We keep hearing the same thing from university labs and robot-learning groups who buy from our catalogue. They want a robot on wheels with two arms that works at a table, so they can steer it by hand, record what it does and then let it repeat the job. Cameras should watch the table and each hand. Plan on 100 a year. It's a mid-priced product: cost matters, but it mustn't feel like a kit.

Each arm has to lift 1.5 kg anywhere it can reach, and reach at least 650 mm from shoulder to fingertips. Hands should take things up to 70 mm wide. Tables vary from low ones to standing benches, so the arms need 450 mm of height adjustment, end to end in five seconds. The base should roll in under an ordinary table with 600 mm of knee room. It also has to get through an 850 mm doorway and up a 1:12 ramp, do 0.8 m/s on flat floors, and stay under 75 kg so two people can ramp it into a van. It runs on 24 V like the rest of our range, for three hours between charges. A stop button must kill all motion but leave the computer recording, and nothing may move again until someone resets it. The arms mustn't crash down when that happens. The height adjustment mustn't trap a finger (ISO 13854), and the robot mustn't tip when it brakes or gets bumped.

We assemble here and have a small workshop. Outside we can get castings, mouldings, formed plastics, printed parts, machining, gears, sheet metal, welding, extrusions, circuit boards and the usual catalogue motion parts. Labs do their own repairs, so keep it easy to open.

# The design

## What the loads ask

The payload is 1.5 × 9.81 = 14.7 N a hand. The worst cases have both arms stretched level, at any height of the lift.

- **Shoulder pitch (J2).** The links in line give 264 + 252 + 70 + 30 + 128 = 744 mm to the payload's centre, 20 mm behind the fingertips. The payload alone asks 14.7 × 0.744 = 10.9 N m. With the arm's own weight I estimate 24.5 N m.
- **Lift.** I allow 25 kg for everything that rises, payloads included: 245 N.
- **Beam support.** About the rear bolts of the beam's carriers, two 3.7 kg arms, the payloads and 9 kg of beam and head give 73 × 0.57 + 29 × 0.93 + 88 × 0.2 = 86 N m with the arms ahead. Swung together to one side, they also roll the beam by up to 51 N m, which the two carriers, 66 mm apart, take as a couple. The worst lies between, and I design each carrier for 75 N m.
- **Ramp.** 63 kg on 1:12 needs 618 × 0.083 = 51 N.

## Getting close to the table

The base is 500 × 700 mm and low: the lidar, its highest point, is 288 mm up. It reaches 121 mm further forward than the beam's nose, so it slides under the table while the shoulders come to the edge. The lift stands in a cabinet behind the beam. Column and head rise with the beam, so the camera's view of the hands doesn't change with height.

| Choice | Taken | Alternative, and why it loses |
|---|---|---|
| Lift | Servo and 16 × 10 ball screw | Desk columns at about 40 mm/s take 11 s for 450 mm. A belt on a 40 mm pulley needs 245 × 0.02 = 4.9 N m, so a gearbox |
| Drive wheels | On rocker bogies with the rear casters | Fixed midway between casters 283 mm away, they hang 283/12/2 = 12 mm clear at the foot of the ramp |
| Arm joints | One 9/27 N m module for J1 to J3 | A module rated for 24.5 N m is nearly three times as strong, and its weight loads the lift; for lasting lifts J2 needs it all the same |
| Hand | Parallel jaws on racks | Pivoted fingers tilt their pads as they open |
| Covers | Vacuum-formed ABS | Moulding tools this large can't be spread over 100 sets |

## A lift that reaches out through a slot

The screw gives 0.64 × 2π × 0.9 / 0.010 = 362 N at the servo's rated torque, against 245 N. At 900 rpm it moves 150 mm/s. The servo has a brake, because this screw runs back under load.

Two size 15 rails carry the carriage on four blocks, 60 mm apart in height. Leaning and rolling together, the beam puts up to about 1 kN on a block. Two 6 mm lift arms pass from carriage to beam through slits on either side of a ribbed strip. At their rear bolt holes the stress is 75,000 × 28 / 48,300 = 43 MPa. Brushes close the slits. Against its buffers the lift would leave 26 mm of slot beyond the lift arms, only 1 mm more than ISO 13854 asks, so the limit switches act 10 mm sooner at each end, with 36 mm left.

## Arms from bought joints

Each module holds motor, gear, encoders and driver. J4 to J6 and the gripper use a smaller size, 3/7 N m. At J2 and J3 a 6804 bearing supports the far side. Its outer ring slides in its bore, since the module already locates the joint. J2's peak torque passes from cheek to shoulder disc through two 4 mm dowels 31 mm apart: 27 / 0.031 = 870 N each.

In the gripper, a 16-tooth pinion drives two racks. Each jaw moves 40 mm and presses with 0.5 / (2 × 0.008) = 31 N. To hold 1.5 kg the pads need a friction of 14.7 / 62 = 0.24, which rubber gives on dry objects.

## Keeping the wheels down and the robot up

Each bogie pivots 160 mm behind its drive wheel and 123 mm ahead of its caster's swivel, so the wheel takes about 123/283 = 43% of the pivot's load. Two hub motors push 2 × 6 / 0.085 = 141 N at rated torque, and reach 1.0 m/s.

The pivots are also the rear tipping line. I estimate that the robot rears at 0.37 g with folded arms, and at 0.18 g with both loaded arms stretched astern. Rated torque gives under 0.25 g. Peak torque, 2 × 15 / 0.085 = 353 N, would give 0.6 g if the tyres gripped, so the wheel driver limits it to the rated 6 N m. In that second posture the computer must hold driving to 0.1 g, a limit that isn't in the model yet; it prevents rearing on level floors only. On a 1:12 ramp the robot would rear at 0.18 - 0.083 = 0.097 g, so the arms must be folded before it takes one.

## What each family is made of

| Pieces | Material | Process, and what it asks |
|---|---|---|
| Arm links, carriage, lift arms, seats | 6061-T6 | Milled; pocket corners suit the cutter |
| Stub axles, pinion hubs | 7075-T6 | Turned |
| Mast, beam spine, column post | 6063-T6 tube | Sawn and drilled; the mast's rail seats are milled in one plane |
| Chassis floor, webs, deck, bogie stops | S235 | Laser cut, welded, then powder coated |
| Bogies, gussets, battery tray | S235 | Laser cut, bent where needed, zinc plated |
| Electronics tray, small lids | 5052-H32 | Laser cut; the tray is bent |
| Beam, cabinet, column and base covers | ABS | Vacuum formed; 2.5 mm wall, walls leaning for release |
| Fingers, neck, head, camera brackets | PA12 | Printed; no tools, ribs and bosses come free |
| Pinions, racks | C45 | Gear cut |
| Head face; finger pads | Acrylic; NBR | Laser cut |
| Bogie shaft; neck axle | 303 stainless bar | Sawn and tapped; turned |
| Ribbed strip; power board | ABS; FR4 | Routed from sheet; etched |

Bought: joint modules, rails, ball screw, servos, hub motors, casters, battery, cameras, lidar, computer and drivers. A gamepad is still to be added to the model's parts.

## Leads that cross moving joints

Two energy chains feed the carriage. From there the leads run in lidded ducts, 15 mm wide, inside the lift arms, clear of the brushes. Along each arm, power and CAN pass from module to module, with loose loops at shoulder, elbow and wrist.

## Stopping without dropping

The stop button opens a safety relay, which drops two contactors in series. The computer is fed from ahead of them and stays on. A separate reset button re-arms the drives. Wheels and lift have brakes. The arm modules have none: a 0.22 ohm resistor across the dead rail makes their motors slow the fall.

## Building and opening it

Bogies, wheels and rear skirt go on the chassis first, then lift and electronics, cabinet covers, battery, beam, column and arms. The battery slides out forwards once lidar, front skirt and front camera are off and its four screws are undone. Four screws free the ribbed strip for greasing the lift, with the beam in place. The beam's rear cover is in two halves that slip off its ends, because the cabinet stands only 21 mm behind.

## Check against the brief

| Target | Verdict |
|---|---|
| 1.5 kg anywhere in reach | Missed as a lasting load: at full stretch J2, J3 and J4 need about 24.5, 13.7 and 5 N m, over rated torque. Held still, short lifts stay under peak (27, 27 and 7), but J2 by only 2.5 N m on an estimated weight. Whether that also starts the load moving isn't shown: the arm is to be weighed and its acceleration worked out. All three need modules rated above what's asked, their own added weight included; lift and tipping are then worked out again. J5, bent sideways with its axis level, bears 14.7 × 0.158 = 2.3 N m plus the hand, close to its rated 3: to be checked with the brakes' weight |
| 650 mm reach | Met: 764 mm, shoulder pitch axis to fingertip |
| 70 mm objects | Met: 80 mm |
| 450 mm height in 5 s | Met: 480 mm between the limit switches, in 3.2 s plus ramps |
| Under a table | Met by the base ahead of the cabinet, 288 mm high against 600 mm; the cabinet stays outside. Once widened, its fit between table legs is to be checked |
| 850 mm doorway | Met by the beam, 713 mm; arms turned inward, cable loops to be tested, and the base's new width to be checked |
| 1:12 ramp | Force met, 141 N against 51; tyre grip to be tested, I estimate a friction of 0.4 is needed, and more with the bogies further aft |
| 0.8 m/s | Met: 1.0 m/s |
| Under 75 kg | About 60 kg estimated as drawn; to be weighed with the stronger joints, the brakes and the larger base |
| 24 V, three hours | 24 V met. 720 Wh allows 240 W on average; to be tested with the arms' new brakes held open |
| Stop and reset | Missed for the arms, which still sink after a stop; grippers and head have no brakes either. Wheels and lift are braked; cut-off and reset are to be proved on each robot. Every arm and gripper module needs a power-off brake, with a hand release to free anyone caught, and the neck a friction brake |
| Arms don't crash down | To be tested: they sink, braked, and won't hold |
| Finger gap | At the slot 36 mm at both ends when the limit switches act, and 26 mm, only 1 mm over the standard, if the lift runs on to its rubber buffers: met if it stops before it squeezes them, and overrun is to be tested. Missed where the beam can come down on a tabletop under it: pressure-sensitive pads over its whole underside must stop and raise the lift, run-on to be tested |
| No tipping | Missed with both loaded arms stretched astern or to one side: I estimate that a push of about 60 N at 0.9 m tips it. Other postures to be tested. The front casters must stand further out, and the bogies further out and aft, each 100 mm adding 618 × 0.1 = 62 N m, or 69 N of push. How far is to be worked out for bumps and for the wheel brakes closing at speed, and ramp grip with it |
| Cameras on table and hands | Fitted in the head, which tilts 60° down, and on both wrists; views to be tested |
| Steered by hand | To be tested for the arms: the joints turn back under load, so they can be led by hand, and the stronger ones must do the same. Wheels and lift are to answer to a wireless gamepad that comes in the box, and only while its trigger is held. If the link fails, the computer must start to halt them within 0.2 s, which is 1.0 × 0.2 = 0.2 m of driving before they slow; both ways of stopping are to be tested. Recording a job and repeating it need software that the model doesn't show, to be proved on real tasks |
| Easy to open | Covers come off with screws or tape; to be tested |
| Mid price | Not costed: pieces, assembly and the stronger, braked joints are to be priced for 100 a year before release |

The arms' weak torque reserve and missing brakes are the price of light, affordable joints. Until they're replaced, testers should work heavy objects close in, and park the arms before switching off.

You'll find none of the changes that the table still asks for in the model that follows. They all hold up its release.

design.py (build123d, millimetres) builds the pieces and their assembly, and ends with product, the parts list, where each made piece names the folder of its shop programs. Its other words: bodies: what moves as one, the first standing still; joins: how the copies of a body hold; joints: a tree, each at 0 in the pose drawn; stops: copies that meet at the end of a range; couples: gears, screws, belts and cables; rolls: how it runs on the floor; cables: drawn only; order: each copy with the way it comes from, and how far; show: about six seconds of the product at work; along: threaded on before the wire is fixed; bends: pressed aside as the other moves; yearly: how many are made in a year; spec: the ratings, loads, sizes and flows of such a product; drives: what moves each axis; tools: tool points with their payload. Part 1 of 5:

FILE: design.py
"""Wheeled two-arm lift robot: base, lift cabinet, crossbeam, column with tilting head, and two six-axis arms with grippers."""
import math
from collections import defaultdict
from functools import cache
from typing import NamedTuple

from build123d import *


SUB, KEEP = Mode.SUBTRACT, Mode.INTERSECT
X, Y, Z = Vector(1, 0, 0), Vector(0, 1, 0), Vector(0, 0, 1)
BOTH = (1, -1)

# ---------------------------------------------------------------- pose and ranges
# J1 from straight ahead, J2 from lying back, J3 from folded, J4 to J6 from straight; then the jaws' opening
POSE = {"left": (-23, 130, 53, -82, -33, -63, 18), "right": (4, 122, 91, 58, 45, -57, 28)}
ARM_RANGES = ((-165, 165), (0, 200), (0, 180), (-90, 90), (-90, 90), (-115, 115))
JAW_STROKE = 40
PAYLOAD = 1.5  # kg an arm, for short lifts only: at full reach it asks 24.5, 13.7 and 5 N m of J2, J3 and J4, over their rated torque and under their peak
HEAD_TILT, HEAD_RANGE = 55, (-15, 60)
LIFT_RANGE = (-360, 140)
LIFT_RATING = (360, 1070, 150)  # N rated and peak, from the servo's 0.64 and 1.9 N m through the screw at 90%; mm a second, at 900 rpm

# ---------------------------------------------------------------- joint modules
LARGE_D, LARGE_L, SMALL_D, SMALL_L = 57, 55, 56, 46
OUTPUT_D, OUTPUT_L, OUTPUT_PROUD = 35, 9, 1
MODULE_HOLES = {"output": (27, 6, 30), "front": (50, 6, 30), "rear": (38, 4, 45)}  # M3: circle, count, first angle
MODULE_THREAD = 6
OUTPUT_PIN_AT, OUTPUT_PIN_L = [(MODULE_HOLES["output"][0] / 2, 0)], 2  # clocks the link
PLUG_Y, PLUG_Z, PLUG_IN, PLUG_PROUD = (0.6, 15.6), (2, 8), 10, {"Straight plug": 5, "Angled plug": 8}  # XT30 2+2 sockets, 15 x 6, beside the middle and from the rear
ARM_LEAD_D, CAMERA_LEAD_D, PLUG_ELBOW = 5.5, 3.5, 4.5  # the arm's lead holds 2 x 1.5 mm2 and a CAN pair
RATINGS = {"Large": (9, 27, 180), "Small": (3, 7, 290), "Gripper": (0.5, 1, 360)}  # N m rated and peak, degrees a second; the gripper's current is limited to 31 and 62 N a jaw
HUB_D, HUB_PASS, PILOT, LEAD_IN = 38, 40, 0.7, 0.4  # a link's hub goes over the output flange
SEAT_PLAY = 0.06
EDGE_BREAK = 0.3  # milled on the open edges of the upper arms, bogies and chassis floor, which are too long to tumble
BEARING_6804, BEARING_688 = (20, 23.8, 32, 7), (8, 10.6, 16, 5)  # bore, between the rings, outside, width
PIN_D, DOWEL_D, PRESS, BEARING_FIT = 3, 4, 0.02, 0.01
FLOATING_BORE = BEARING_6804[2] + 0.02  # G7: the module's own bearing locates J2 and J3, and the 6804's outer ring slides
SNAP_RING, SNAP_GROOVE_W, SNAP_LAND = (19.2, 22.7, 1.2), 1.3, 2  # SW 20: groove, outside, thickness
HUB_BORE = 18  # lightens a hub inside its bolt circle

# ---------------------------------------------------------------- arm: in each link X runs outward, Y along the pitch axes
J1_FACE = -7
J2_AT, UPPER_L, J4_AT, J5_X, J6_X = Vector(20, 0, 44), 264, Vector(245, 0, 60), 70, 30
ARM_BASE_W, ARM_BASE_Z, ARM_BOLTS, J1_PIN_R = 76, (-12, -4), 60, 32
ARM_DOWELS = ((0, 33.5), (0, -33.5))
DISC_D, DISC_Z = 72, (1, 10)
CHEEK_R, CHEEK_FOOT = 21, (-20, 22)
DRIVE_CHEEK_SOLE, IDLE_CHEEK_SOLE = 19, 13  # beyond this each foot rises at 45 degrees, and passes 2 mm clear of the harness's grommet
PITCH_FACE = 27  # output face of J2 and J3
DRIVE_CHEEK_Y, IDLE_CHEEK_Y = (29.5, 35.5), (-39, -31)
STUB_FLANGE_D, STUB_FLANGE_T, STUB_BORE, STUB_RIM = 59.5, 2.5, 16, 1.8  # the rim centres it on the module
UPPER_W, UPPER_WALL, UPPER_CHAMFER, BARREL_R, BARREL_Y = 45, 1.6, 4.5, 30.2, 29
UPPER_COVER_X, UPPER_COVER_T, UPPER_POCKET_X = 32, 6, 40
COLLAR_X, COLLAR_RISE, UPPER_EDGE_X = 42, 2.5, 54
CHANNEL_W, COVER_NOTCH_X = 33, 58  # room for a pair of plugs, and for their leads to bend into the hollow
STOP_D, STOP_H, STOP_ANGLES = 6, 3.2, ((0, -60), (105,))  # lugs that end J2 at -2 and 200.5, and J3 at 183 degrees
STOP_R = BARREL_R - STOP_D / 2 - 0.1
CRANK_ANGLE, CRANK_W, CROTCH = 48, 38, 54
CRANK = Rot(0, -CRANK_ANGLE, 0)
FORE_Z, FORE_HALF, FORE_SPLIT, FORE_END = (40, 77), 15, 5, 217
FORE_MID = sum(FORE_Z) / 2
FORE_WALL, FORE_FLOOR, FORE_CHAMFER, FORE_CHEEK_Y, FORE_COVER_T = 2, UPPER_WALL, 1.8, 34, 1
FORE_BOSSES, FORE_DOWELS, FORE_EDGE_X = (92, 140, 192), (100, 184), (128, 202)
RING_R, J4_FACE, RING_Y, IDLE_RING_T = 30.5, 22, 24, 6
YAW_SIDE_Y, YAW_CROSS_X = (24.5, 29.5), (34, 39)
YAW_CROSS_Z = (24, 44, 66)
CUP_D, CUP_Z, J5_FACE = 61, (48, 88), 84.5
ROLL_TOP, ROLL_PLATE_T = 47, 3
J6_PIN_R, J6_GROOVE, J6_GROOVE_ANGLE, GRIP_FLOOR = 25, (5, 2.2), 119, 6.5  # a pin in a groove ends J6 at 120 degrees each way
GRIP_FACE, GRIP_RIM, GRIP_PLATE_X, GRIP_PAD = 53, 51, 57, (23, 71)
RAIL_X, JAW_RAIL_Y, JAW_RAIL_Z, JAW_RAIL_PITCH = 67, (-30, 45), 22, 15  # each jaw has its own rail, so that long blocks pass each other
JAW_BLOCK_L, JAW_BLOCK_W, JAW_BLOCK_Y, CARRIER_X, CARRIER_LEG_Y = 31.2, 17, -11.5, (75, 79), (5, 21)
LEDGE_Y, LEDGE_W = (-26, 41), 7
GEAR_MODULE, PINION_TEETH, BACKLASH, GEAR_X, GEAR_W, PINION_SQUARE = 1, 16, 0.08, 57.5, 6, 6
PITCH_R = GEAR_MODULE * PINION_TEETH / 2
RACK_Y, RACK_BACK, RACK_WAIST, JAW_STOP_Y = (-45.5, 21), 16, 12.5, (-1.5, 2.5)
FINGER_W, FINGER_H, FINGER_TIP, PAD_FROM, PAD_T = 32, (20, 8), 148, 118, 1.5
FINGER_GROOVE_X = 103  # from here the inner screw's counterbore is an open groove, so its roof ends about 2 mm thick
WRIST_CAMERA, WRIST_CAMERA_SIZE = Pos(80, 0, 98) * Rot(0, 45, 0), (23, 42, 42)  # the pads lie 11 to 27 degrees below its axis; it sees 29

# ---------------------------------------------------------------- beam, column and head: origin in the middle of the beam's top
BEAM_TOP, ARM_SPACING = 820, 580
WALL, DRAFT, PAST = 2.5, 1.2, 10  # formed covers, and how far their tools run past the trim line
SLOPE = math.tan(math.radians(DRAFT))
BEAM_W, BEAM_H, BEAM_EDGE, NOSE_W, NOSE_Y = 130, 80, 8, 122, -102
UNDERTRAY_Z, UNDERTRAY_INSET = (-92.5, -78), 2
SPINE_L, SPINE_Y, SPINE_Z, SPINE_WALL = 510, (-46, 34), (-62, -22), 3
SEAT_X, SEAT_EARS = (-110, 40), (-55, 57)  # from the J1 axis
HARNESS_HOLE_Y, BOSS_W, GROMMET_FLANGE = 51, 12, (2, 1.5)
SADDLE_W, SADDLE_Y = 60, (-28, 60)
LIFT_ARM_T, LIFT_ARM_Z, LIFT_ARM_BOLTS = 6, (-77, -21), ((47, 169), (-30, -68))
LIFT_ARM_Y, LIFT_ARM_MID, LIFT_ARM_H = (36, 179.5), sum(LIFT_ARM_Z) / 2, LIFT_ARM_Z[1] - LIFT_ARM_Z[0]
ARM_KEY_W, ARM_KEY_T, KEY_PLAY = 22, 3, 0.04  # a rib along each lift arm levels the beam on the carriage
ARM_SLOT_DEPTH = ARM_KEY_T + 0.3  # the rib stays off the slot's floor, so each arm bears on its bolted face alone
ARM_BEVEL, ARM_BEVEL_Y = 2, (86, 122)  # its edges part the brushes like a plough
DUCT_W, DUCT_DEPTH, DUCT_LID_W, DUCT_LID_T, DUCT_LID_Y = 15, 7, 21, 1, (58, 146)  # the leads cross the cabinet's slot inside the lift arms
COLUMN_Y, COLUMN_D, STEM_W, CHEST_W, COLUMN_CHAMFER = -34, 86, 118, 204, 9
STEM_TOP, CHEST_FOOT, NECK_Z = 304, 373, 449
NOTCH_W, NOTCH_Z = (60, 78), (400, 418)
POST_W, POST_Y, POST_TOP, POST_WALL = 50, (-71, -46), 392, 3
RIB_Z, RIB_T = (30, 160, 285), 12
YOKE_X, YOKE_D, YOKE_Z, YOKE_ROOT_R = (39, 45), 32, (-93, -57, 14), 9  # from the neck's axis
NECK_W, NECK_R, NECK_TOP_Y, NECK_AXLE_D = 74, 38, (-49, 16), 10
HEAD_W, HEAD_H, HEAD_R, HEAD_Z, HEAD_Y = 132, 66, 18, 109, (-78, -17, 6)  # face, seam, back
HEAD_FLOOR, BULKHEAD_Y, HEAD_CAMERA_Z, FACE_T = HEAD_Z - HEAD_H / 2, -47, 97, 2

# ---------------------------------------------------------------- cabinet and lift
CABINET_W, CABINET_Z, CABINET_SEAM, CABINET_BACK, CABINET_R, CABINET_EDGE = 310, (247, 996.5), 310, 344.5, 30, 18
HUMP_W, HUMP_Y, SHOULDER_Y = 90, (88, 154), 240
FINGER_GAP = 26  # left where the lift meets its buffers; ISO 13854 asks 25
LIMIT_EARLY = 10  # the limit switches act this far short of the buffers, with 36 left
SLOT_W, SLOT_Z = 76, tuple(BEAM_TOP + edge + end - s * FINGER_GAP for edge, end, s in zip(LIFT_ARM_Z, LIFT_RANGE, BOTH))
STRIP_W, STRIP_T, RIB_PITCH = 51, 6, 25
STRIP_SEAT_H, BACKER_SIZE, BACKER_WALL = 15, (10, 15), 1.5
# Two long brushes close each slit, and meet over the middle of the lift arm: it moves their tips by 3 mm, and its rib the inner one's by 6
BRUSH_TRIM, BRUSH_T, BRUSH_BACK, BRUSH_LEAN = 25, 1.5, (3, 8), 16
BRUSH_MEET = ((SADDLE_W + LIFT_ARM_T) / 2, HUMP_Y[0] + STRIP_T + BRUSH_BACK[1] / 2)
STOP_Y, ROOF_SCREWS_AT = 242, ((66, 0), (-66, 0), (0, 56))
PANEL_HOLE = 22.3  # IEC 60947-5-1, for 22 mm buttons
MAST_W, MAST_Y, MAST_Z, MAST_WALL = 120, (219, 269), (254, 982), 6
MAST_SEAT, SUPPORT_W, FOOT_LUG = MAST_Y[0] + 1, 60, (14, 12, 5)  # rails, screw supports and the foot's lugs share one milled plane
MAST_PLAY = 0.15  # across the screw supports and the foot's lugs in their seats
LIFT_RAIL_W, LIFT_RAIL_X, LIFT_RAIL_Z, LIFT_RAIL_L, LIFT_RAIL_PITCH = 15, 48, 315, 640, 60  # size 15 profile rail
RAIL_SHOULDER = LIFT_RAIL_X + LIFT_RAIL_W / 2
LIFT_BLOCK_Z, LIFT_BLOCK_H, LIFT_BLOCK_L = (725, 785), 24, 40
CARRIAGE_W, CARRIAGE_Y, CARRIAGE_Z, SHELF_T = 144, (158, 180, MAST_SEAT - LIFT_BLOCK_H), (705, 805), 12
SHELF_Z, CARRIAGE_CHAMFER = CARRIAGE_Z[0] - SHELF_T, 4
SCREW_Y, SCREW_LEAD, BUFFER_H = 195, 10, 20
SERVO_W, SERVO_SPIGOT, SERVO_SHAFT, SERVO_SPACER_H = 60, (50, 3), (14, 30), 25  # 60 mm servo flange
SCREW_JOURNAL, SCREW_END = (12, 39), (10, 15)  # standard end for a BK12
COUPLING_D, COUPLING_Z, COUPLING_HUB = 30, (17.5, 52.5), 11  # from the servo's flange
SERVO_KEY, SCREW_KEY = (5, 20, 2), (3, 12, 1.2)  # DIN 6885: width, length, height over the shaft
CHAIN_X, CHAIN_Y, CHAIN_T, CHAIN_END_Z, CHAIN_END_L, CHAIN_BEND_Z = (82, 138), (247.5, 270), 15, (747, 650), 24, 540  # energy chains: moving, fixed
FIXED_TOP, FLOATING_FOOT = SHELF_Z + LIFT_RANGE[0] - BUFFER_H, CARRIAGE_Z[1] + LIFT_RANGE[1] + BUFFER_H
FLAG_Y, FLAG_Z, FLAG_T = (184, 234), (772, 798), 1.5  # passes 2 mm over the limit switches, which sense at 5
GUSSET_T, GUSSET_FOOT, GUSSET_H = 4, (32, 90), 140
TRAY_W, TRAY_Y, TRAY_Z, TRAY_T, TRAY_LIP = 270, 277, (340, 930), 2, 18
BOARD_SIZE, BOARD_HOLES, BOARD_AT, BOARD_LIFT = (120, 120, 1.6), (110, 110), (58, 560), 8
BOARD_PLUGS = {"inlet": (40, 52), "logic": (4, 52), "contactor 1": (34, 33), "contactor 2": (34, 12.5), "rest contact 1": (-4, 36), "rest contact 2": (-4, 43.5),
               "precharge relay": (12.5, 43.5), "head": (-22, 32), "RS-485": (-22, 44), "clamp": (-44, 32),
               "right arm": (34, -36), "lift": (11, -36), "wheels": (-11, -36), "left arm": (-34, -36), "right CAN": (34, -53), "left CAN": (-34, -53)}
FAN_AT, FAN_W, FAN_HOLES = ((55, 925), (-55, 925)), 60, 50
SOCKET_AT, SWITCH_AT, RESET_AT = (-60, 300), (60, 300), (0, 958)
GLAND_AT, GLAND_HOLE = (125, 420), 12.2

# ---------------------------------------------------------------- base
BASE_Y, SKIRT_SIZE, SKIRT_FOOT, SKIRT_SEAM = 125, (500, 700), 45, 206
FLOOR_SIZE, FLOOR_Z, DECK_W, DECK_Z, WEB_X, WEB_T = (420, 650), (100, 103), 270, (240, 244), 122, 3
TRACK, WHEEL_D, WHEEL_W, AXLE_D, CLAMP_X = 400, 170, 50, 16, (132, 168)
CASTER_AT, CASTER_D, CASTER_TRAIL, CASTER_PLATE_T = (165, 283), 75, 22, 2.5
# On each side a rocker bogie carries the drive wheel and the rear castor, so the drive wheels take about 43% of the pivots' load on any floor.
# The foot of a 1:12 ramp turns a bogie by 3.1 degrees
PIVOT_Y, BOGIE_T, BOGIE_SWING, BOGIE_STOP_Y, BOGIE_PAD, FLOOR_WAIST = 285, 8, 4, 60, (10, 3), (129, -25)
BUSH_D, BUSH_L, BUSH_FLANGE, PIVOT_PLAY, PIVOT_SPACER_L, PIVOT_WASHER_T = 18, 12, (24, 1), 0.2, 15, 2
BASE_CAMERA_Y, BASE_CAMERA_Z, CAMERA_SIZE = SKIRT_SIZE[1] / 2 - 37, 175, (90, 25, 25)  # they see feet and steps under the lidar's plane, and the way astern
BATTERY_SIZE, BATTERY_Y, STRAP_T, BATTERY_PAD = (170, 200, 125), 30, 1.5, 3
LIDAR_Y, LEAD_HOLE, LEAD_HOLE_D = -112, (102, 198), 16
LEAD_NOTCH_W, LEAD_NOTCH_DEPTH, LEAD_NOTCH_H, LEAD_NOTCH_R = 40, 30, 10, 8  # in floor and web: a hub motor's lead rises into it with the bogie

BEAM = Pos(0, 0, BEAM_TOP)
COLUMN = BEAM * Pos(0, COLUMN_Y, 0)
YOKE = COLUMN * Pos(0, 0, NECK_Z)
HEAD = YOKE * Rot(HEAD_TILT, 0, 0)
ROOF = Pos(0, STOP_Y, CABINET_Z[1] - (CABINET_SEAM - STOP_Y) * SLOPE) * Rot(DRAFT, 0, 0)
HERE = Location()
SIDES = {1: HERE, -1: Rot(0, 180, 0)}  # a piece as drawn on the left, and turned over on the right


# ================================================================ features
def side(y):
    """Sketch plane for x and z; it extrudes toward -y."""
    return Plane.XZ.offset(-y)


def level(z):
    return Plane.XY.offset(z)


def across(x):
    return Plane.YZ.offset(x)


def facing(origin, z_dir, x_dir=None):
    z_dir = Vector(z_dir)
    return Location(Plane(origin, x_dir or (Y if abs(z_dir.X) > 0.99 else (X - z_dir * z_dir.X)), z_dir))


def point(frame, at=(0, 0, 0)):
    return (frame * Pos(at)).position


def heading(frame, way):
    return point(frame, way) - frame.position


def polar(r, angle):
    return r * math.cos(math.radians(angle)), r * math.sin(math.radians(angle))


def bolt_circle(d, count, first=0):
    return [polar(d / 2, first + 360 * k / count) for k in range(count)]


def grid(a, b, centre=(0, 0)):
    """The corners of a rectangle; two points if a side is 0."""
    return sorted({(centre[0] + i * a / 2, centre[1] + j * b / 2) for i in BOTH for j in BOTH})


def span(width, centre=0):
    return centre - width / 2, centre + width / 2


def cylinder(d, start, end):
    run = Vector(end) - Vector(start)
    return Solid.make_cylinder(d / 2, run.length, Plane(start, z_dir=run))


def rod(d, start, end, mode=Mode.ADD):
    add(cylinder(d, start, end), mode=mode)


def holes(d, frame, spots, z0, z1, mode=SUB):
    add([cylinder(d, point(frame, (x, y, z0)), point(frame, (x, y, z1))) for x, y in spots], mode=mode)


def block(xs, ys, zs, mode=Mode.ADD, r=0, along=Axis.Z, at=HERE):
    """A box between limits, with the edges along one axis rounded."""
    box = Solid.make_box(*(abs(b - a) for a, b in (xs, ys, zs)), Plane((min(xs), min(ys), min(zs))))
    add((box.fillet(r, box.edges().filter_by(along)) if r else box).moved(at), mode=mode)


def seat(d, mouth, floor, lead_in=LEAD_IN):
    """A bore with a lead-in chamfer."""
    cone = Solid.make_cone(d / 2 + lead_in, d / 2, lead_in, Plane(mouth, z_dir=Vector(floor) - Vector(mouth)))
    rod(d, mouth, floor, SUB)
    add(cone, mode=SUB)


def hub(module, height, wall):
    """The boss by which a link's wall sits on a module's output flange, with its pilot recess and the hole for the flange's pin."""
    rod(HUB_D, point(module, (0, 0, -PILOT)), point(module, (0, 0, height)))
    seat(OUTPUT_D + SEAT_PLAY, point(module, (0, 0, -PILOT)), module.position, 0.3)
    holes(PIN_D + 0.03, module, OUTPUT_PIN_AT, 0, height + wall)


def stopped_chamfer(size, start, end, up):
    """A chamfer on the edge from start to end, which runs out as a cone at both ends."""
    start, end = Vector(start), Vector(end)
    flank = (end - start).normalized().cross(up) * size
    wedge = Solid.extrude(Face(Wire.make_polygon([start - up * size, start + flank, start - flank])), end - start)
    for cutter in (wedge, *(Solid.make_cone(0, size, size, Plane(p - up * size, z_dir=up)) for p in (start, end))):
        add(cutter, mode=SUB)


def outline(*points, mode=Mode.ADD):
    """A polygon in the open sketch; a third number rounds that corner."""
    corners = [p[:2] for p in points]
    if sum(a[0] * b[1] - a[1] * b[0] for a, b in zip(corners, corners[1:] + corners[:1])) < 0:
        corners.reverse()
    face = Face(Wire.make_polygon(corners))
    for x, y, r in (p for p in points if len(p) == 3):
        face = face.fillet_2d(r, [face.vertices().sort_by_distance((x, y, 0))[0]])
    add(face, mode=mode)


def mirrored(*half):
    return (*half, *((-p[0], *p[1:]) for p in reversed(half)))


def disc(r, centre=(0, 0), mode=Mode.ADD):
    with Locations(centre):
        Circle(r, mode=mode)


def arc_groove(plane, centre, r, angles, width, depth):
    """A round-ended groove along an arc, cut from the plane along its normal."""
    (start, end), frame = angles, Location(plane) * Pos(*centre)
    section = Face(Wire.make_polygon([(r + s * width / 2, 0, z) for s, z in ((-1, 0), (1, 0), (1, depth), (-1, depth))]))
    add(Solid.revolve(section, end - start, Axis.Z).moved(frame * Rot(0, 0, start)), mode=SUB)
    holes(width, frame, [polar(r, angle) for angle in angles], 0, depth)


def tangent(centre, r, source, hand):
    """Where a line from source touches the circle."""
    dx, dy = source[0] - centre[0], source[1] - centre[1]
    x, y = polar(r, math.degrees(math.atan2(dy, dx) + hand * math.acos(r / math.hypot(dx, dy))))
    return centre[0] + x, centre[1] + y


def turned(*profile):
    """A body of revolution about z from (radius, z) corners."""
    with BuildPart() as part:
        with BuildSketch(Plane.XZ):
            outline(*profile)
        revolve(axis=Axis.Z)
    return part.part


def ring(bore, d, z0, z1):
    return turned((bore / 2, z0), (d / 2, z0), (d / 2, z1), (bore / 2, z1))


# ================================================================ screws
CAP, SUNK, BUTTON, GRUB = "ISO4762", "ISO10642", "ISO7380", "ISO4026"
SCREW_NAMES = {CAP: "Cap screw", SUNK: "Countersunk screw", BUTTON: "Button screw", GRUB: "Set screw"}
PITCH = {2: 0.4, 2.5: 0.45, 3: 0.5, 4: 0.7, 5: 0.8, 6: 1, 8: 1.25}
CLEARANCE = {2: 2.4, 2.5: 2.9, 3: 3.4, 4: 4.5, 5: 5.5, 6: 6.6, 8: 9}
CAP_HEAD = {2: 3.8, 2.5: 4.5, 3: 5.5, 4: 7, 5: 8.5, 6: 10, 8: 13}
COUNTERBORE = {2: 4.3, 2.5: 4.9, 3: 6.2, 4: 7.6, 5: 9.5, 6: 11}
KEY = {2: 1.5, 2.5: 2, 3: 2.5, 4: 3, 5: 4, 6: 5, 8: 6}
NUT = {6: (10, 5.2), 8: (13, 6.8)}
CLINCH = {3: (4.2, 6.3, 1.5), 4: (5.4, 7.9, 2), 5: (6.4, 8.7, 2)}
INSERT_L = {3: 6, 4: 8}
RIVET_NUT = (9, 1.5, 12)  # M6: hole, depth of the 90 degree head, length


class Screws(NamedTuple):
    """A set of like screws. Their heads bear on z = 0 of the frame, and their shanks point to its -z."""
    kind: str
    d: float
    length: float
    frame: Location
    spots: list

    def places(self, depth=0):
        return [self.frame * Pos(x, y, -depth) for x, y in self.spots]

    def seen_from(self, frame):
        return self._replace(frame=frame.inverse() * self.frame)

    def clear(self, grip, sunk=0):
        """Cuts clearance holes, with countersinks or counterbores."""
        holes(CLEARANCE[self.d], self.frame, self.spots, -grip, 0)
        if self.kind == SUNK:
            add([Solid.make_cone(self.d / 2, 1.12 * self.d, 0.62 * self.d).moved(p) for p in self.places(0.62 * self.d)], mode=SUB)
        elif sunk:
            holes(COUNTERBORE[self.d], self.frame, self.spots, 0, sunk)

    def tap(self, grip, through=None):
        """Cuts tapped holes that begin at grip: blind, or through a wall of that thickness."""
        end = grip + through if through else self.length + 1.5 * PITCH[self.d] + 0.1
        holes(self.d, self.frame, self.spots, -end, -grip)
        if not through:
            holes(self.d - PITCH[self.d], self.frame, self.spots, -end - 1.5 * PITCH[self.d] - 0.1, -end)

    def rivet_nut_holes(self, grip, wall):
        for mouth, floor in zip(self.places(grip), self.places(grip + wall)):
            seat(RIVET_NUT[0], mouth.position, floor.position, RIVET_NUT[1])

    def insert_holes(self, grip):
        holes(self.d + 1, self.frame, self.spots, -grip - INSERT_L[self.d] - 1.5, -grip)


def on_module(module, face, kind, length, grip, every=1):
    """Screws into the output flange, the front or the rear of a module; rear is the module's length."""
    if face in MODULE_HOLES:
        frame = module * Pos(0, 0, grip - OUTPUT_PROUD * (face == "front"))
        return Screws(kind, 3, length, frame, bolt_circle(*MODULE_HOLES[face])[::every])
    return Screws(kind, 3, length, module * Pos(0, 0, -face - grip) * Rot(180, 0, 0), bolt_circle(*MODULE_HOLES["rear"]))


def threads(d, frame, spots, depth, male=False, pitch=None):
    return [{"male": male, "d": d, "pitch": pitch or PITCH[d], "from": point(frame, (x, y, 0)), "to": point(frame, (x, y, -depth))} for x, y in spots]


def make_screw(kind, d, length):
    r, tip = d / 2, 0.12 * d
    head = {CAP: [(r, 0), (CAP_HEAD[d] / 2, 0), (CAP_HEAD[d] / 2, 0.9 * d), (CAP_HEAD[d] / 2 - 0.1 * d, d)],
            SUNK: [(r, -0.62 * d), (1.12 * d, 0)],
            BUTTON: [(r, 0), (0.95 * d, 0), (0.95 * d, 0.1 * d), (0.75 * d, 0.36 * d), (0.45 * d, 0.55 * d)],
            GRUB: [(r, 0)]}[kind]
    top = head[-1][1]
    with BuildPart() as part:
        add(turned((0, -length), (r - tip, -length), (r, tip - length), *head, (0, top)))
        with BuildSketch(level(top)):
            RegularPolygon(KEY[d] / 2 if kind == CAP else 0.3 * d, 6, major_radius=False)
        extrude(amount=-0.44 * d, mode=SUB)
    return part.part


def make_nut(d, flats=None, height=None):
    with BuildPart() as part:
        with BuildSketch():
            RegularPolygon((flats or NUT[d][0]) / 2, 6, major_radius=False)
            Circle(d / 2, mode=SUB)
        extrude(amount=height or NUT[d][1])
    return part.part


def make_lock_nut(d):
    flats, height = NUT[d]
    with BuildPart() as part:
        add(make_nut(d))
        add(turned((d / 2, height), (0.47 * flats, height), (0.4 * flats, height + 0.3 * d), (d / 2, height + 0.3 * d)))
    return part.part


def make_dowel(d, length):
    r, c = d / 2, d / 10
    return turned((0, 0), (r - c, 0), (r, c), (r, length - c), (r - c, length), (0, length))


def make_insert(d):
    return ring(d, d + 1, -INSERT_L[d], 0)


def make_clinch_nut(d):
    shank, body, height = CLINCH[d]
    return turned((d / 2, -0.9), (shank / 2, -0.9), (shank / 2, 0), (body / 2, 0), (body / 2, height), (d / 2, height))


def make_rivet_nut():
    d, head, length = RIVET_NUT
    return turned((3, 0), (d / 2 + head, 0), (d / 2, -head), (d / 2, -length), (3, -length))  # its bulge behind the wall is not drawn


def make_pillar(d, length):
    """Hexagon spacer, tapped at the top, with a stud below z = 0."""
    with BuildPart() as part:
        with BuildSketch():
            RegularPolygon(CAP_HEAD[d] / 2, 6, major_radius=False)
        extrude(amount=length)
        rod(d, (0, 0, -6), (0, 0, 0))
        rod(d, (0, 0, length - 7), (0, 0, length), SUB)
    return part.part


def raceway(d, width):
    """Where a bearing's rings meet; the balls are drawn as a ridge of the outer ring."""
    low, high = span(2, width / 2)
    return (d / 2, 0), (d / 2, low), (d / 2 - 0.5, width / 2), (d / 2, high), (d / 2, width)


def make_inner_ring(size):
    bore, between, _, width = size
    return turned((bore / 2, 0), *raceway(between, width), (bore / 2, width))


def make_outer_ring(size):
    _, between, outside, width = size
    return turned((outside / 2, 0), *raceway(between + 0.1, width), (outside / 2, width))


# ================================================================ arm
# Each module's place in the link that carries its case: z out of the output face, x toward its sockets
J1_MODULE = facing((0, 0, J1_FACE), Z, -X)
J2_MODULE = facing((0, PITCH_FACE, 0), Y, X)
J3_MODULE = facing((UPPER_L, PITCH_FACE, 0), Y, -X)
J4_MODULE = facing(J4_AT + Y * J4_FACE, Y, -X)
J5_MODULE = facing((0, 0, J5_FACE), Z, X)
J6_MODULE = facing((J6_X, 0, 0), X, -Z)
GRIP_MODULE = facing((GRIP_FACE, 0, 0), X, Y)
# and its output's place in the link on the other side
J2_OUTPUT = facing(J2_AT + Y * PITCH_FACE, Y, X)
J3_OUTPUT = CRANK * J2_MODULE
J4_OUTPUT = facing((0, J4_FACE, 0), Y, X)
J5_OUTPUT = facing((J5_X, 0, J5_FACE), Z, Y)
J6_OUTPUT = facing((0, 0, 0), X, Y)

ARM_SCREWS = Screws(SUNK, 5, 16, Pos(0, 0, ARM_BASE_Z[1]), grid(ARM_BOLTS, ARM_BOLTS))
J1_CASE_SCREWS = on_module(J1_MODULE, "front", SUNK, 8, 4)
J1_OUTPUT_SCREWS = on_module(J1_MODULE, "output", CAP, 16, 11)
CHEEK_SPOTS = [(-12, 0), (0, 0), (12, 0)]
DRIVE_CHEEK_SCREWS = Screws(SUNK, 3, 12, facing((0, DRIVE_CHEEK_Y[1], sum(DISC_Z) / 2), Y), [(-8, 0), (0, 0), (8, 0)])
CHEEK_DOWELS = grid(31, 0)  # these carry J2's torque: 870 N each at its peak
IDLE_CHEEK_SCREWS = Screws(CAP, 3, 10, facing((0, IDLE_CHEEK_Y[1] - 4, sum(DISC_Z) / 2), -Y), CHEEK_SPOTS)  # tightened last: the bearing centres the cheek
J2_OUTPUT_SCREWS = on_module(J2_OUTPUT, "output", CAP, 10, 5)
PITCH_CASE_SCREWS = [on_module(m, "front", SUNK, 8, 3) for m in (J2_MODULE, J3_MODULE)]
STUB_SCREWS = Screws(SUNK, 3, 8, Pos(0, 0, STUB_RIM + STUB_FLANGE_T), bolt_circle(*MODULE_HOLES["rear"]))
UPPER_COVER_SCREWS = Screws(SUNK, 3, 12, facing((UPPER_L / 2, -UPPER_W / 2, 0), -Y), grid(UPPER_L - 2 * UPPER_COVER_X - 9, CHANNEL_W + 8))
UPPER_LAMPS = [facing((x, 20, -BARREL_R), -Z) for x in (0, UPPER_L)]
PORT_D, ARM_PORT_D, PORT_X = 12, 18, (92, UPPER_L - 64)  # cable holes; plugs pass the arm's before their slit grommets go in
UPPER_PORTS = [facing((x, 0, s * UPPER_W / 2), Z * s) for x, s in ((PORT_X[0], 1), (PORT_X[1], 1), (PORT_X[1], -1))]
TIE_MOUNT, TIE_MOUNT_W, TIE_MOUNT_H = Pos(59, 4, UPPER_W / 2), 19, 4
J3_OUTPUT_SCREWS = on_module(J3_OUTPUT, "output", SUNK, 12, FORE_CHEEK_Y - PITCH_FACE)
FORE_SCREWS = Screws(CAP, 3, 20, facing((0, FORE_SPLIT - 15, FORE_MID), -Y), [(x, 0) for x in FORE_BOSSES])
J4_CASE_SCREWS = on_module(J4_MODULE, "front", SUNK, 8, 3)
FORE_PORT, FORE_SLOT_W = facing((162, -FORE_HALF, FORE_MID), -Y), 6
FORE_SLOTS = [turn * Pos(x, FORE_SPLIT - FORE_SLOT_W / 2, z) for turn, x, z in ((CRANK, 80, CRANK_W / 2), (HERE, 204, FORE_Z[1]))]
J4_OUTPUT_SCREWS = on_module(J4_OUTPUT, "output", SUNK, 12, YAW_SIDE_Y[1] - J4_FACE)
CUP_SCREWS = Screws(BUTTON, 3, 10, facing((YAW_CROSS_X[0], 0, 57), -X), grid(38, 9))
TIE_SADDLE_T, TIE_SADDLE_R, TIE_SADDLE_END, TIE_EYE = 2.5, 18, 33, (6, 10, 3)  # the eye: inside, outside, width
TIE_SADDLE_SCREWS = Screws(BUTTON, 2.5, 6, facing((28, YAW_SIDE_Y[1] + TIE_SADDLE_T, -6), Y), grid(0, 12))
J5_OUTPUT_SCREWS = on_module(J5_OUTPUT, "output", SUNK, 8, CUP_Z[1] - J5_FACE, every=2)
J5_CASE_SCREWS = on_module(J5_MODULE, SMALL_L, CAP, 10, 5)
J6_CASE_SCREWS = on_module(J6_MODULE, "front", SUNK, 8, ROLL_PLATE_T)
ROLL_PLATE_SCREWS = Screws(SUNK, 3, 10, facing((J6_X - OUTPUT_PROUD + ROLL_PLATE_T, 0, 33.7), X), CHEEK_SPOTS)
J6_OUTPUT_SCREWS = on_module(J6_OUTPUT, "output", SUNK, 12, GRIP_FLOOR)
GRIP_CASE_SCREWS = on_module(GRIP_MODULE, "front", SUNK, 10, 5)._replace(spots=[p for p in bolt_circle(*MODULE_HOLES["front"]) if abs(p[0]) > 1])
GRIP_BODY_SCREWS = Screws(SUNK, 3, 12, facing((GRIP_PLATE_X, 0, 0), X), grid(14, 62.4))
PINION_HUB_SCREWS = on_module(HERE, "output", SUNK, 8, 3)
JAW_RAIL_HOLES = [(y + JAW_RAIL_PITCH / 2, 0) for y in range(*JAW_RAIL_Y, JAW_RAIL_PITCH)]
JAW_RAIL_SCREWS = Screws(CAP, 2, 6, facing((RAIL_X + 2.5, 0, JAW_RAIL_Z), X), JAW_RAIL_HOLES[:1] + JAW_RAIL_HOLES[-2:])
JAW_SIDES = [Rot(turn, 0, 0) for turn in (0, 180)]
JAW_BLOCK_SCREWS = Screws(CAP, 2, 4, facing((CARRIER_X[0] + 2, JAW_BLOCK_Y, JAW_RAIL_Z), X), grid(13, 12))
RACK_SCREWS = Screws(CAP, 2.5, 16, facing((CARRIER_X[0], sum(CARRIER_LEG_Y) / 2, 12.6), X), grid(9, 0))
FINGER_SCREWS = Screws(CAP, 3, 8, facing((CARRIER_X[1] + 4.5, 19, 0), X), grid(14, 0))
BRACKET_SCREWS = Screws(CAP, 3, 8, Pos(25, 0, GRIP_PAD[1] / 2 + 4), grid(11, 0))
WRIST_CAMERA_SCREWS = Screws(BUTTON, 3, 8, WRIST_CAMERA * facing((-WRIST_CAMERA_SIZE[0] / 2 - 4, 0, 0), -X), grid(20, 0))


def make_module_case(d, length):
    """Motor, planetary gear, encoders and driver in one case, with two power-and-bus sockets near its rear."""
    r, front = d / 2, -OUTPUT_PROUD
    with BuildPart() as part:
        add(turned((0, -length), (r - 1, -length), (r, 1 - length), (r, front - 0.5), (r - 0.5, front), (OUTPUT_D / 2 + 0.05, front),
                   (OUTPUT_D / 2 + 0.05, -OUTPUT_L - 0.05), (0, -OUTPUT_L - 0.05)))
        holes(3, HERE, bolt_circle(*MODULE_HOLES["front"]), front - MODULE_THREAD, front)
        holes(3, HERE, bolt_circle(*MODULE_HOLES["rear"]), -length, MODULE_THREAD - length)
        for s in BOTH:
            block((r - PLUG_IN, r), [s * y for y in PLUG_Y], [z - length for z in PLUG_Z], SUB)
        holes(4, lamp_place(d, length), [(0, 0)], -1, 0)
    return part.part


def lamp_place(d, length):
    return facing((0, d / 2, 9 - length), Y)


def make_status_lamp():
    return turned((0, -1), (2, -1), (2, -0.1), (0, -0.1))


def make_plug(name):
    """Its origin lies in the middle of the socket's mouth."""
    with BuildPart() as part:
        block((-PLUG_IN, PLUG_PROUD[name]), span(PLUG_Y[1] - PLUG_Y[0] + PRESS), span(PLUG_Z[1] - PLUG_Z[0] + PRESS))
        chamfer(part.edges().group_by(Axis.X)[-1], 0.4)
    return part.part


def make_tie_mount():
    with BuildPart() as part:
        block(span(TIE_MOUNT_W), span(TIE_MOUNT_W), (0, 1.5), r=2)
        block(span(9), span(9), (0, TIE_MOUNT_H), r=1)
        block(span(4), span(9), (1.5, 3), SUB)
    return part.part


def make_tie_saddle():
    """Covers J4's hub. The wrist's lead hangs by a loose tie from its eye on J4's axis, and swivels there, so the whole loop beyond is J5's."""
    r, face, (inside, outside, width) = TIE_SADDLE_R, YAW_SIDE_Y[1] + TIE_SADDLE_T, TIE_EYE
    with BuildPart() as part:
        with BuildSketch(side(face)):
            Circle(r)
            outline((0, -r), (TIE_SADDLE_END, -r, 4), (TIE_SADDLE_END, r, 4), (0, r))
        extrude(amount=TIE_SADDLE_T)
        with BuildSketch(Plane((0, face, 0))):
            Circle(outside / 2)
            Circle(inside / 2, mode=SUB)
            Rectangle(outside, outside, align=(Align.CENTER, Align.MIN), mode=KEEP)
        extrude(amount=width / 2, both=True)
        TIE_SADDLE_SCREWS.clear(TIE_SADDLE_T)
    return part.part


def make_module_output():
    with BuildPart() as part:
        add(turned((0, -OUTPUT_L), (OUTPUT_D / 2, -OUTPUT_L), (OUTPUT_D / 2, -0.1), (OUTPUT_D / 2 - 0.1, 0), (0, 0)))
        holes(3, HERE, bolt_circle(*MODULE_HOLES["output"]), -MODULE_THREAD, 0)
        holes(PIN_D, HERE, OUTPUT_PIN_AT, 0, OUTPUT_PIN_L, Mode.ADD)
        chamfer(part.edges().group_by(Axis.Z)[-1], 0.3)
    return part.part


def make_light_pipe():
    return turned((0, -1.5), (1.6, -1.5), (1.6, 0), (2.5, 0), (2.5, 0.4), (1.5, 0.9), (0, 0.9))


def make_arm_base():
    low, high = ARM_BASE_Z
    with BuildPart() as part:
        with BuildSketch(level(low)):
            RectangleRounded(ARM_BASE_W, ARM_BASE_W, 8)
            Circle(HUB_PASS / 2, mode=SUB)
        extrude(amount=high - low)
        seat(LARGE_D + SEAT_PLAY, (0, 0, low), (0, 0, J1_FACE - OUTPUT_PROUD))
        J1_CASE_SCREWS.clear(4)
        ARM_SCREWS.clear(high - low)
        holes(DOWEL_D + 0.03, HERE, ARM_DOWELS, low, high)
        holes(DOWEL_D - PRESS, HERE, [(J1_PIN_R, 0)], low, high)
    return part.part


def make_shoulder_disc():
    low, high = DISC_Z
    with BuildPart() as part:
        with BuildSketch(level(low)):
            Circle(DISC_D / 2)
        extrude(amount=high - low)
        block(span(DISC_D), (IDLE_CHEEK_Y[1], DRIVE_CHEEK_Y[0]), DISC_Z, KEEP)
        with BuildSketch(level(low)) as lug:  # meets the base's pin 6 degrees beyond each end of the range
            Circle(HUB_D / 2)
            outline((0, -3), (-J1_PIN_R - 1, -3), (-J1_PIN_R - 1, 3), (0, 3))
            fillet([v for v in lug.vertices() if abs(abs(v.Y) - 3) < 0.01 and v.X > -HUB_D / 2], 5.5)
        extrude(amount=ARM_BASE_Z[1] + 0.5 - low)
        hub(J1_MODULE, low - J1_FACE, high - low)
        J1_OUTPUT_SCREWS.clear(11, sunk=6)
        rod(HUB_BORE, (0, 0, J1_FACE), (0, 0, high - 2), SUB)
        DRIVE_CHEEK_SCREWS.tap(6)
        for d, depth in ((DOWEL_D + 0.03, 7), (DOWEL_D - 0.2, 7.7)):
            holes(d, DRIVE_CHEEK_SCREWS.frame, CHEEK_DOWELS, -6 - depth, -6)
        IDLE_CHEEK_SCREWS.tap(4)
    return part.part


def shoulder_cheek(ys, sole):
    centre, (back, front) = (J2_AT.X, J2_AT.Z), ((x, DISC_Z[1]) for x in CHEEK_FOOT)
    with BuildSketch(side(ys[1])) as sketch:
        disc(CHEEK_R, centre)
        outline(back, (back[0], DISC_Z[0]), (front[0], DISC_Z[0]), (*front, 6.5), tangent(centre, CHEEK_R, front, 1), tangent(centre, CHEEK_R, back, -1))
        for s in BOTH:
            outline((s * sole, DISC_Z[0]), (s * (sole + 10), DISC_Z[0]), (s * (sole + 10), DISC_Z[0] + 10), mode=SUB)
    return sketch.sketch


def cheek_pocket(ys, front):
    block((-12.5, front), ys, (11.5, 24.5), SUB, 6.2, Axis.Y)


def make_shoulder_drive_cheek():
    (inner, outer), stop = DRIVE_CHEEK_Y, STOP_ANGLES[0][1] + 180 - ARM_RANGES[1][1]
    with BuildPart() as part:
        extrude(shoulder_cheek(DRIVE_CHEEK_Y, DRIVE_CHEEK_SOLE), outer - inner)
        hub(J2_OUTPUT, inner - PITCH_FACE, outer - inner)
        J2_OUTPUT_SCREWS.clear(5, sunk=4)
        rod(HUB_BORE, J2_OUTPUT.position, J2_AT + Y * outer, SUB)
        cheek_pocket((inner, outer - 2), 12)
        arc_groove(side(BARREL_Y + STOP_H + 0.3), (J2_AT.X, J2_AT.Z), STOP_R, (stop, stop + 40), STOP_D + 0.4, STOP_H)  # the forward lug meets its end squarely
        DRIVE_CHEEK_SCREWS.clear(outer - inner)
        holes(DOWEL_D - PRESS, DRIVE_CHEEK_SCREWS.frame, CHEEK_DOWELS, inner - outer, 0)
    return part.part


def make_shoulder_cap():
    with BuildPart() as part:
        rod(2 * CHEEK_R - 1, (0, 0, 0), (0, 0, 1))
    return part.part


def bearing_seat(centre):
    """The plain bore through an idle cheek, in which a 6804 bearing floats."""
    outer, inner = IDLE_CHEEK_Y
    seat(FLOATING_BORE, centre + Y * inner, centre + Y * outer)


def make_shoulder_idle_cheek():
    with BuildPart() as part:
        extrude(shoulder_cheek(IDLE_CHEEK_Y, IDLE_CHEEK_SOLE), IDLE_CHEEK_Y[1] - IDLE_CHEEK_Y[0])
        bearing_seat(J2_AT)
        cheek_pocket((IDLE_CHEEK_Y[0] + 2, IDLE_CHEEK_Y[1]), 18.5)
        IDLE_CHEEK_SCREWS.clear(4, sunk=4)
    return part.part


STUB_SHOULDER = STUB_RIM + PITCH_FACE - LARGE_L - (sum(IDLE_CHEEK_Y) + BEARING_6804[3]) / 2  # puts the bearing in the middle of the cheek
STUB_GROOVE = STUB_SHOULDER + BEARING_6804[3], STUB_SHOULDER + BEARING_6804[3] + SNAP_GROOVE_W
STUB_L = STUB_GROOVE[1] + SNAP_LAND
STUB_R = (BEARING_6804[0] + BEARING_FIT) / 2
STUB_PROFILE = [(STUB_R - 0.5, STUB_L), (STUB_R, STUB_L - 0.5), (STUB_R, STUB_SHOULDER), (11.5, STUB_SHOULDER),
                (11.5, STUB_RIM + STUB_FLANGE_T), (STUB_FLANGE_D / 2, STUB_RIM + STUB_FLANGE_T), (STUB_FLANGE_D / 2, 0)]


def make_stub_axle():
    with BuildPart() as part:
        add(turned((STUB_BORE / 2, STUB_L), *STUB_PROFILE, (STUB_BORE / 2, 0)))
        rod(LARGE_D + SEAT_PLAY, (0, 0, 0), (0, 0, STUB_RIM), SUB)
        add(ring(SNAP_RING[0], SNAP_RING[1], *STUB_GROOVE), mode=SUB)
        STUB_SCREWS.clear(STUB_FLANGE_T)
    return part.part


def make_snap_ring():
    bore, d, thickness = SNAP_RING
    with BuildPart() as part:
        add(ring(bore, d, 0, thickness))
        block((0, d), span(3), (0, thickness), SUB)
    return part.part


def upper_arm_outline():
    """The shaft with a collar at each end."""
    half = UPPER_W / 2
    end = [(0, half + COLLAR_RISE), (COLLAR_X, half + COLLAR_RISE), (COLLAR_X + 4, half, 9)]
    flank = end + [(UPPER_L - x, *rest) for x, *rest in reversed(end)]
    outline(*flank, *((x, -z, *r) for x, z, *r in reversed(flank)))


def upper_arm_edges(s):
    for z in span(UPPER_W):
        stopped_chamfer(UPPER_CHAMFER, *((x, s * UPPER_W / 2, z) for x in (UPPER_EDGE_X, UPPER_L - UPPER_EDGE_X)), Y * s)

def make_upper_arm():
    half, rim = UPPER_W / 2, UPPER_COVER_T - UPPER_W / 2
    pocket, step = (UPPER_POCKET_X, UPPER_L - UPPER_POCKET_X), half - UPPER_CHAMFER - 0.5
    collar = half + COLLAR_RISE
    with BuildPart() as part:
        with BuildSketch(side(collar)) as plan:
            upper_arm_outline()
            for x in (0, UPPER_L):
                disc(BARREL_R, (x, 0))
            fillet([v for v in plan.vertices() if abs(abs(v.Y) - collar) < 0.01 and min(v.X, UPPER_L - v.X) < BARREL_R], 9)
        extrude(amount=half + collar)
        block((COLLAR_X, UPPER_L - COLLAR_X), (half, collar), span(2 * BARREL_R), SUB)
        for x, screws, stops in zip((0, UPPER_L), PITCH_CASE_SCREWS, STOP_ANGLES):
            rod(2 * BARREL_R, (x, half, 0), (x, BARREL_Y, 0))
            holes(STOP_D, facing((x, BARREL_Y, 0), Y), [polar(STOP_R, -angle) for angle in stops], 0, STOP_H, Mode.ADD)
            seat(LARGE_D + SEAT_PLAY, (x, -half, 0), (x, PITCH_FACE - OUTPUT_PROUD, 0))
            rod(HUB_PASS, (x, 0, 0), (x, BARREL_Y, 0), SUB)
            screws.clear(3)
        block((UPPER_COVER_X, UPPER_L - UPPER_COVER_X), (-half, rim), span(2 * BARREL_R), SUB)
        block(pocket, (rim, step), span(UPPER_W - 2 * UPPER_WALL), SUB, 8.5, Axis.Y)
        block(pocket, (step, half - UPPER_WALL), span(2 * step - 1), SUB, 8.5, Axis.Y)
        block((0, UPPER_L), (-half, step), span(CHANNEL_W), SUB)  # way from each module's sockets into the hollow
        upper_arm_edges(1)
        UPPER_COVER_SCREWS.tap(UPPER_COVER_T)
        for place in UPPER_LAMPS:
            holes(3.25, place, [(0, 0)], -4, 1)
        for place in UPPER_PORTS:
            holes(ARM_PORT_D, place, [(0, 0)], -UPPER_WALL, 0)
    return part.part


def make_upper_arm_cover():
    half, rim = UPPER_W / 2, UPPER_COVER_T - UPPER_W / 2
    with BuildPart() as part:
        with BuildSketch(side(rim)):
            upper_arm_outline()
        extrude(amount=UPPER_COVER_T)
        block((UPPER_COVER_X + 0.1, UPPER_L - UPPER_COVER_X - 0.1), (-half, rim), span(2 * BARREL_R), KEEP)
        upper_arm_edges(-1)
        block((0, UPPER_L), (1.2 - half, rim), span(CHANNEL_W), SUB)
        for x in (0, UPPER_L):
            block(span(2 * COVER_NOTCH_X, x), (-half, rim), span(CHANNEL_W), SUB, 6.2, Axis.Y)
        UPPER_COVER_SCREWS.clear(UPPER_COVER_T)
    return part.part


def on_crank(u, v):
    """A place along and across the forearm's crank, as x and z."""
    p = point(CRANK, (u, 0, v))
    return p.X, p.Z


def crank_at(v, z):
    """Where the line v beside the crank's middle reaches the height z."""
    return on_crank((z - v * math.cos(math.radians(CRANK_ANGLE))) / math.sin(math.radians(CRANK_ANGLE)), v)


def crank_band(y, start=0, inset=0, r=()):
    half, top = CRANK_W / 2 - inset, FORE_Z[1] - inset
    with BuildSketch(side(y)) as sketch:
        outline(*((*p, *r) for p in (on_crank(start + inset, half), on_crank(start + inset, -half), crank_at(-half, top), crank_at(half, top))))
        if not start:
            Circle(half)
    return sketch.sketch


def forearm_plan(y, hollow=False, shut=False):
    """The forearm from the fork to the wrist module, or the room inside it."""
    inset, r = (FORE_WALL, (5.5,)) if hollow else (0, ())
    half, low, top, end = CRANK_W / 2 - inset, FORE_Z[0] + inset, FORE_Z[1] - inset, FORE_END + (-5 if shut else 10 * hollow)
    with BuildSketch(side(y)) as sketch:
        outline((*on_crank(CROTCH + inset, half), *r), (*on_crank(CROTCH + inset, -half), *r), (*crank_at(-half, low), 9),
                (end, low, *r), (end, top, *r), (*crank_at(half, top), *r))
        if hollow:
            for a, b in ((FORE_BOSSES[0], FORE_DOWELS[0]), (FORE_DOWELS[1], FORE_BOSSES[2])):
                with Locations(((a + b) / 2, FORE_MID)):
                    SlotCenterToCenter(b - a, 8.5, mode=SUB)
            disc(4.25, (FORE_BOSSES[1], FORE_MID), SUB)
    return sketch.sketch


def wrist_ring(y):
    centre, low, high = (J4_AT.X, J4_AT.Z), (J4_AT.X - 16, J4_AT.Z - 32), (J4_AT.X - 20, J4_AT.Z + 27)
    with BuildSketch(side(y)) as sketch:
        disc(RING_R, centre)
        outline(tangent(centre, RING_R, high, -1), (*high, 3), (J4_AT.X - 38, J4_AT.Z - 2, 3), (*low, 3), tangent(centre, RING_R, low, 1))
    return sketch.sketch


def forearm_edges(s):
    for z in FORE_Z:
        stopped_chamfer(FORE_CHAMFER, *((x, s * FORE_HALF, z) for x in FORE_EDGE_X), Y * s)


def dowel_holes(d, s):
    for x in FORE_DOWELS:
        for size, depth in ((d, 5), (PIN_D - 0.2, 5.7)):
            rod(size, (x, FORE_SPLIT, FORE_MID), (x, FORE_SPLIT + s * depth, FORE_MID), SUB)


def make_forearm_drive_cheek():
    half, rise, inner = CRANK_W / 2, FORE_CHEEK_Y - FORE_HALF, DRIVE_CHEEK_Y[0]
    with BuildPart() as part:
        with BuildSketch(Plane(CRANK * Location(Plane.YZ))):  # the cheek's swell, which slopes down to the shaft
            outline((FORE_SPLIT, half + 5), (FORE_CHEEK_Y, half + 5), (FORE_CHEEK_Y, -half), (FORE_HALF, -half - rise), (FORE_HALF, -FORE_END), (FORE_SPLIT, -FORE_END))
        extrude(amount=FORE_END)
        extrude(forearm_plan(FORE_CHEEK_Y), FORE_CHEEK_Y - FORE_SPLIT, mode=KEEP)
        extrude(crank_band(FORE_CHEEK_Y), FORE_CHEEK_Y - inner)
        with BuildSketch(side(FORE_CHEEK_Y)):  # lug
            outline(*((*on_crank(u, half + v), *r) for u, v, *r in ((14, -1), (14, 0), (20, 0, 2.2), (22, 9, 1), (39, 9, 1), (41, 0, 2.2), (47, 0), (47, -1))))
        extrude(amount=FORE_CHEEK_Y - inner)
        hub(J3_OUTPUT, inner - PITCH_FACE, FORE_CHEEK_Y - inner)
        extrude(wrist_ring(RING_Y), RING_Y - FORE_HALF)
        extrude(forearm_plan(FORE_HALF - FORE_FLOOR, hollow=True), FORE_HALF, mode=SUB)
        extrude(crank_band(FORE_CHEEK_Y - 3, CROTCH, FORE_WALL, (5.5,)), FORE_CHEEK_Y, mode=SUB)
        rod(SMALL_D + SEAT_PLAY, J4_AT, J4_AT + Y * (J4_FACE - OUTPUT_PROUD), SUB)
        rod(HUB_PASS, J4_AT, J4_AT + Y * RING_Y, SUB)
        block((20, CROTCH - 2), (FORE_CHEEK_Y - 2.5, FORE_CHEEK_Y), span(CRANK_W - 10), SUB, 8.5, Axis.Y, CRANK)
        rod(HUB_BORE, Y * PITCH_FACE, Y * FORE_CHEEK_Y, SUB)
        forearm_edges(1)
        J3_OUTPUT_SCREWS.clear(FORE_CHEEK_Y - PITCH_FACE)
        J4_CASE_SCREWS.clear(3)
        FORE_SCREWS.tap(15)
        dowel_holes(PIN_D - PRESS, 1)
    return part.part


def make_forearm_idle_cheek():
    (outer, inner), half, knee, ring_face = IDLE_CHEEK_Y, CRANK_W / 2, CROTCH + 4, IDLE_RING_T - FORE_HALF
    with BuildPart() as part:
        extrude(forearm_plan(FORE_SPLIT), FORE_SPLIT + FORE_HALF)
        with BuildSketch(Plane(CRANK).offset(-half)):  # the fork's flare
            outline((0, outer), (knee, outer), (knee - outer - FORE_HALF, -FORE_HALF), (CROTCH, -FORE_HALF), (CROTCH, inner), (0, inner))
        extrude(amount=CRANK_W)
        rod(CRANK_W, Y * outer, Y * inner)
        bearing_seat(Vector())
        with BuildSketch(side(ring_face)) as collar:
            outline(*((x, z) for x, zs in ((FORE_BOSSES[2], FORE_Z), (J4_AT.X, FORE_Z[::-1])) for z in zs))
            disc(RING_R, (J4_AT.X, J4_AT.Z))
            fillet([v for v in collar.vertices() if FORE_BOSSES[2] + 1 < v.X < J4_AT.X], 9)
        extrude(amount=IDLE_RING_T)
        extrude(forearm_plan(FORE_SPLIT, hollow=True), FORE_SPLIT - ring_face, mode=SUB)
        extrude(forearm_plan(ring_face, hollow=True, shut=True), IDLE_RING_T - FORE_FLOOR, mode=SUB)
        seat(SMALL_D + SEAT_PLAY, J4_AT + Y * ring_face, J4_AT - Y * FORE_HALF)
        block((20, CROTCH - 3), (outer + 2, inner), span(CRANK_W - 6), SUB, 8.5, Axis.Y, CRANK)
        block((CROTCH + FORE_WALL + 0.5, knee + 10), (outer + 12.5, ring_face), span(CRANK_W - 6), SUB, 5.5, Axis.Y, CRANK)
        holes(ARM_PORT_D, FORE_PORT, [(0, 0)], -FORE_FLOOR, 0)
        block((CROTCH - 1, CROTCH + 4), (FORE_SPLIT - 14, FORE_SPLIT), span(12), SUB, at=CRANK)  # harness way
        for place in FORE_SLOTS:  # camera lead
            block(span(FORE_SLOT_W), span(FORE_SLOT_W), (-FORE_WALL - 1, 0), SUB, at=place)
        forearm_edges(-1)
        FORE_SCREWS.clear(15, sunk=5)
        dowel_holes(PIN_D + 0.03, -1)
    return part.part


def make_forearm_cover():
    with BuildPart() as part:
        extrude(crank_band(FORE_CHEEK_Y + FORE_COVER_T), FORE_COVER_T)
    return part.part


def make_yaw_bracket():
    (inner, outer), (back, front), (low, knee, top), r = YAW_SIDE_Y, YAW_CROSS_X, YAW_CROSS_Z, HUB_D / 2
    with BuildPart() as part:
        with BuildSketch(side(outer)):
            Circle(r)
            outline((0, -r), (front, -r, 3), (front, top), (back, top), (back, knee, 9), (back - 11, r, 9), (0, r))
        extrude(amount=outer - inner)
        with BuildSketch(across(back)):
            outline((outer, low), (outer, top), (-inner, top, 3), (-inner, knee, 6), (0, low, 6))
        extrude(amount=front - back)
        hub(J4_OUTPUT, inner - J4_FACE, outer - inner)
        rod(HUB_BORE, Y * J4_FACE, Y * outer, SUB)
        J4_OUTPUT_SCREWS.clear(outer - J4_FACE)
        CUP_SCREWS.clear(front - back)
        TIE_SADDLE_SCREWS.tap(TIE_SADDLE_T, through=outer - inner)
    return part.part


def make_yaw_cup():
    low, high = CUP_Z
    centre, corner = (J5_X, 0), (YAW_CROSS_X[1], YAW_SIDE_Y[0])
    touch = tangent(centre, CUP_D / 2, corner, -1)
    with BuildPart() as part:
        rod(CUP_D, (J5_X, 0, low), (J5_X, 0, high))
        chamfer(part.edges().group_by(Axis.Z)[-1], 0.8)
        with BuildSketch(level(low)):  # pad for the bracket
            outline(corner, touch, (touch[0], -touch[1]), (corner[0], -corner[1]))
        extrude(amount=18)
        seat(SMALL_D + 1, (J5_X, 0, low), (J5_X, 0, J5_FACE - 0.5))
        rod(OUTPUT_D + SEAT_PLAY, (J5_X, 0, low), (J5_X, 0, J5_FACE), SUB)
        holes(PIN_D + 0.1, J5_OUTPUT, OUTPUT_PIN_AT, 0, OUTPUT_PIN_L + 0.3)
        J5_OUTPUT_SCREWS.clear(high - J5_FACE)
        CUP_SCREWS.tap(YAW_CROSS_X[1] - YAW_CROSS_X[0])
    return part.part
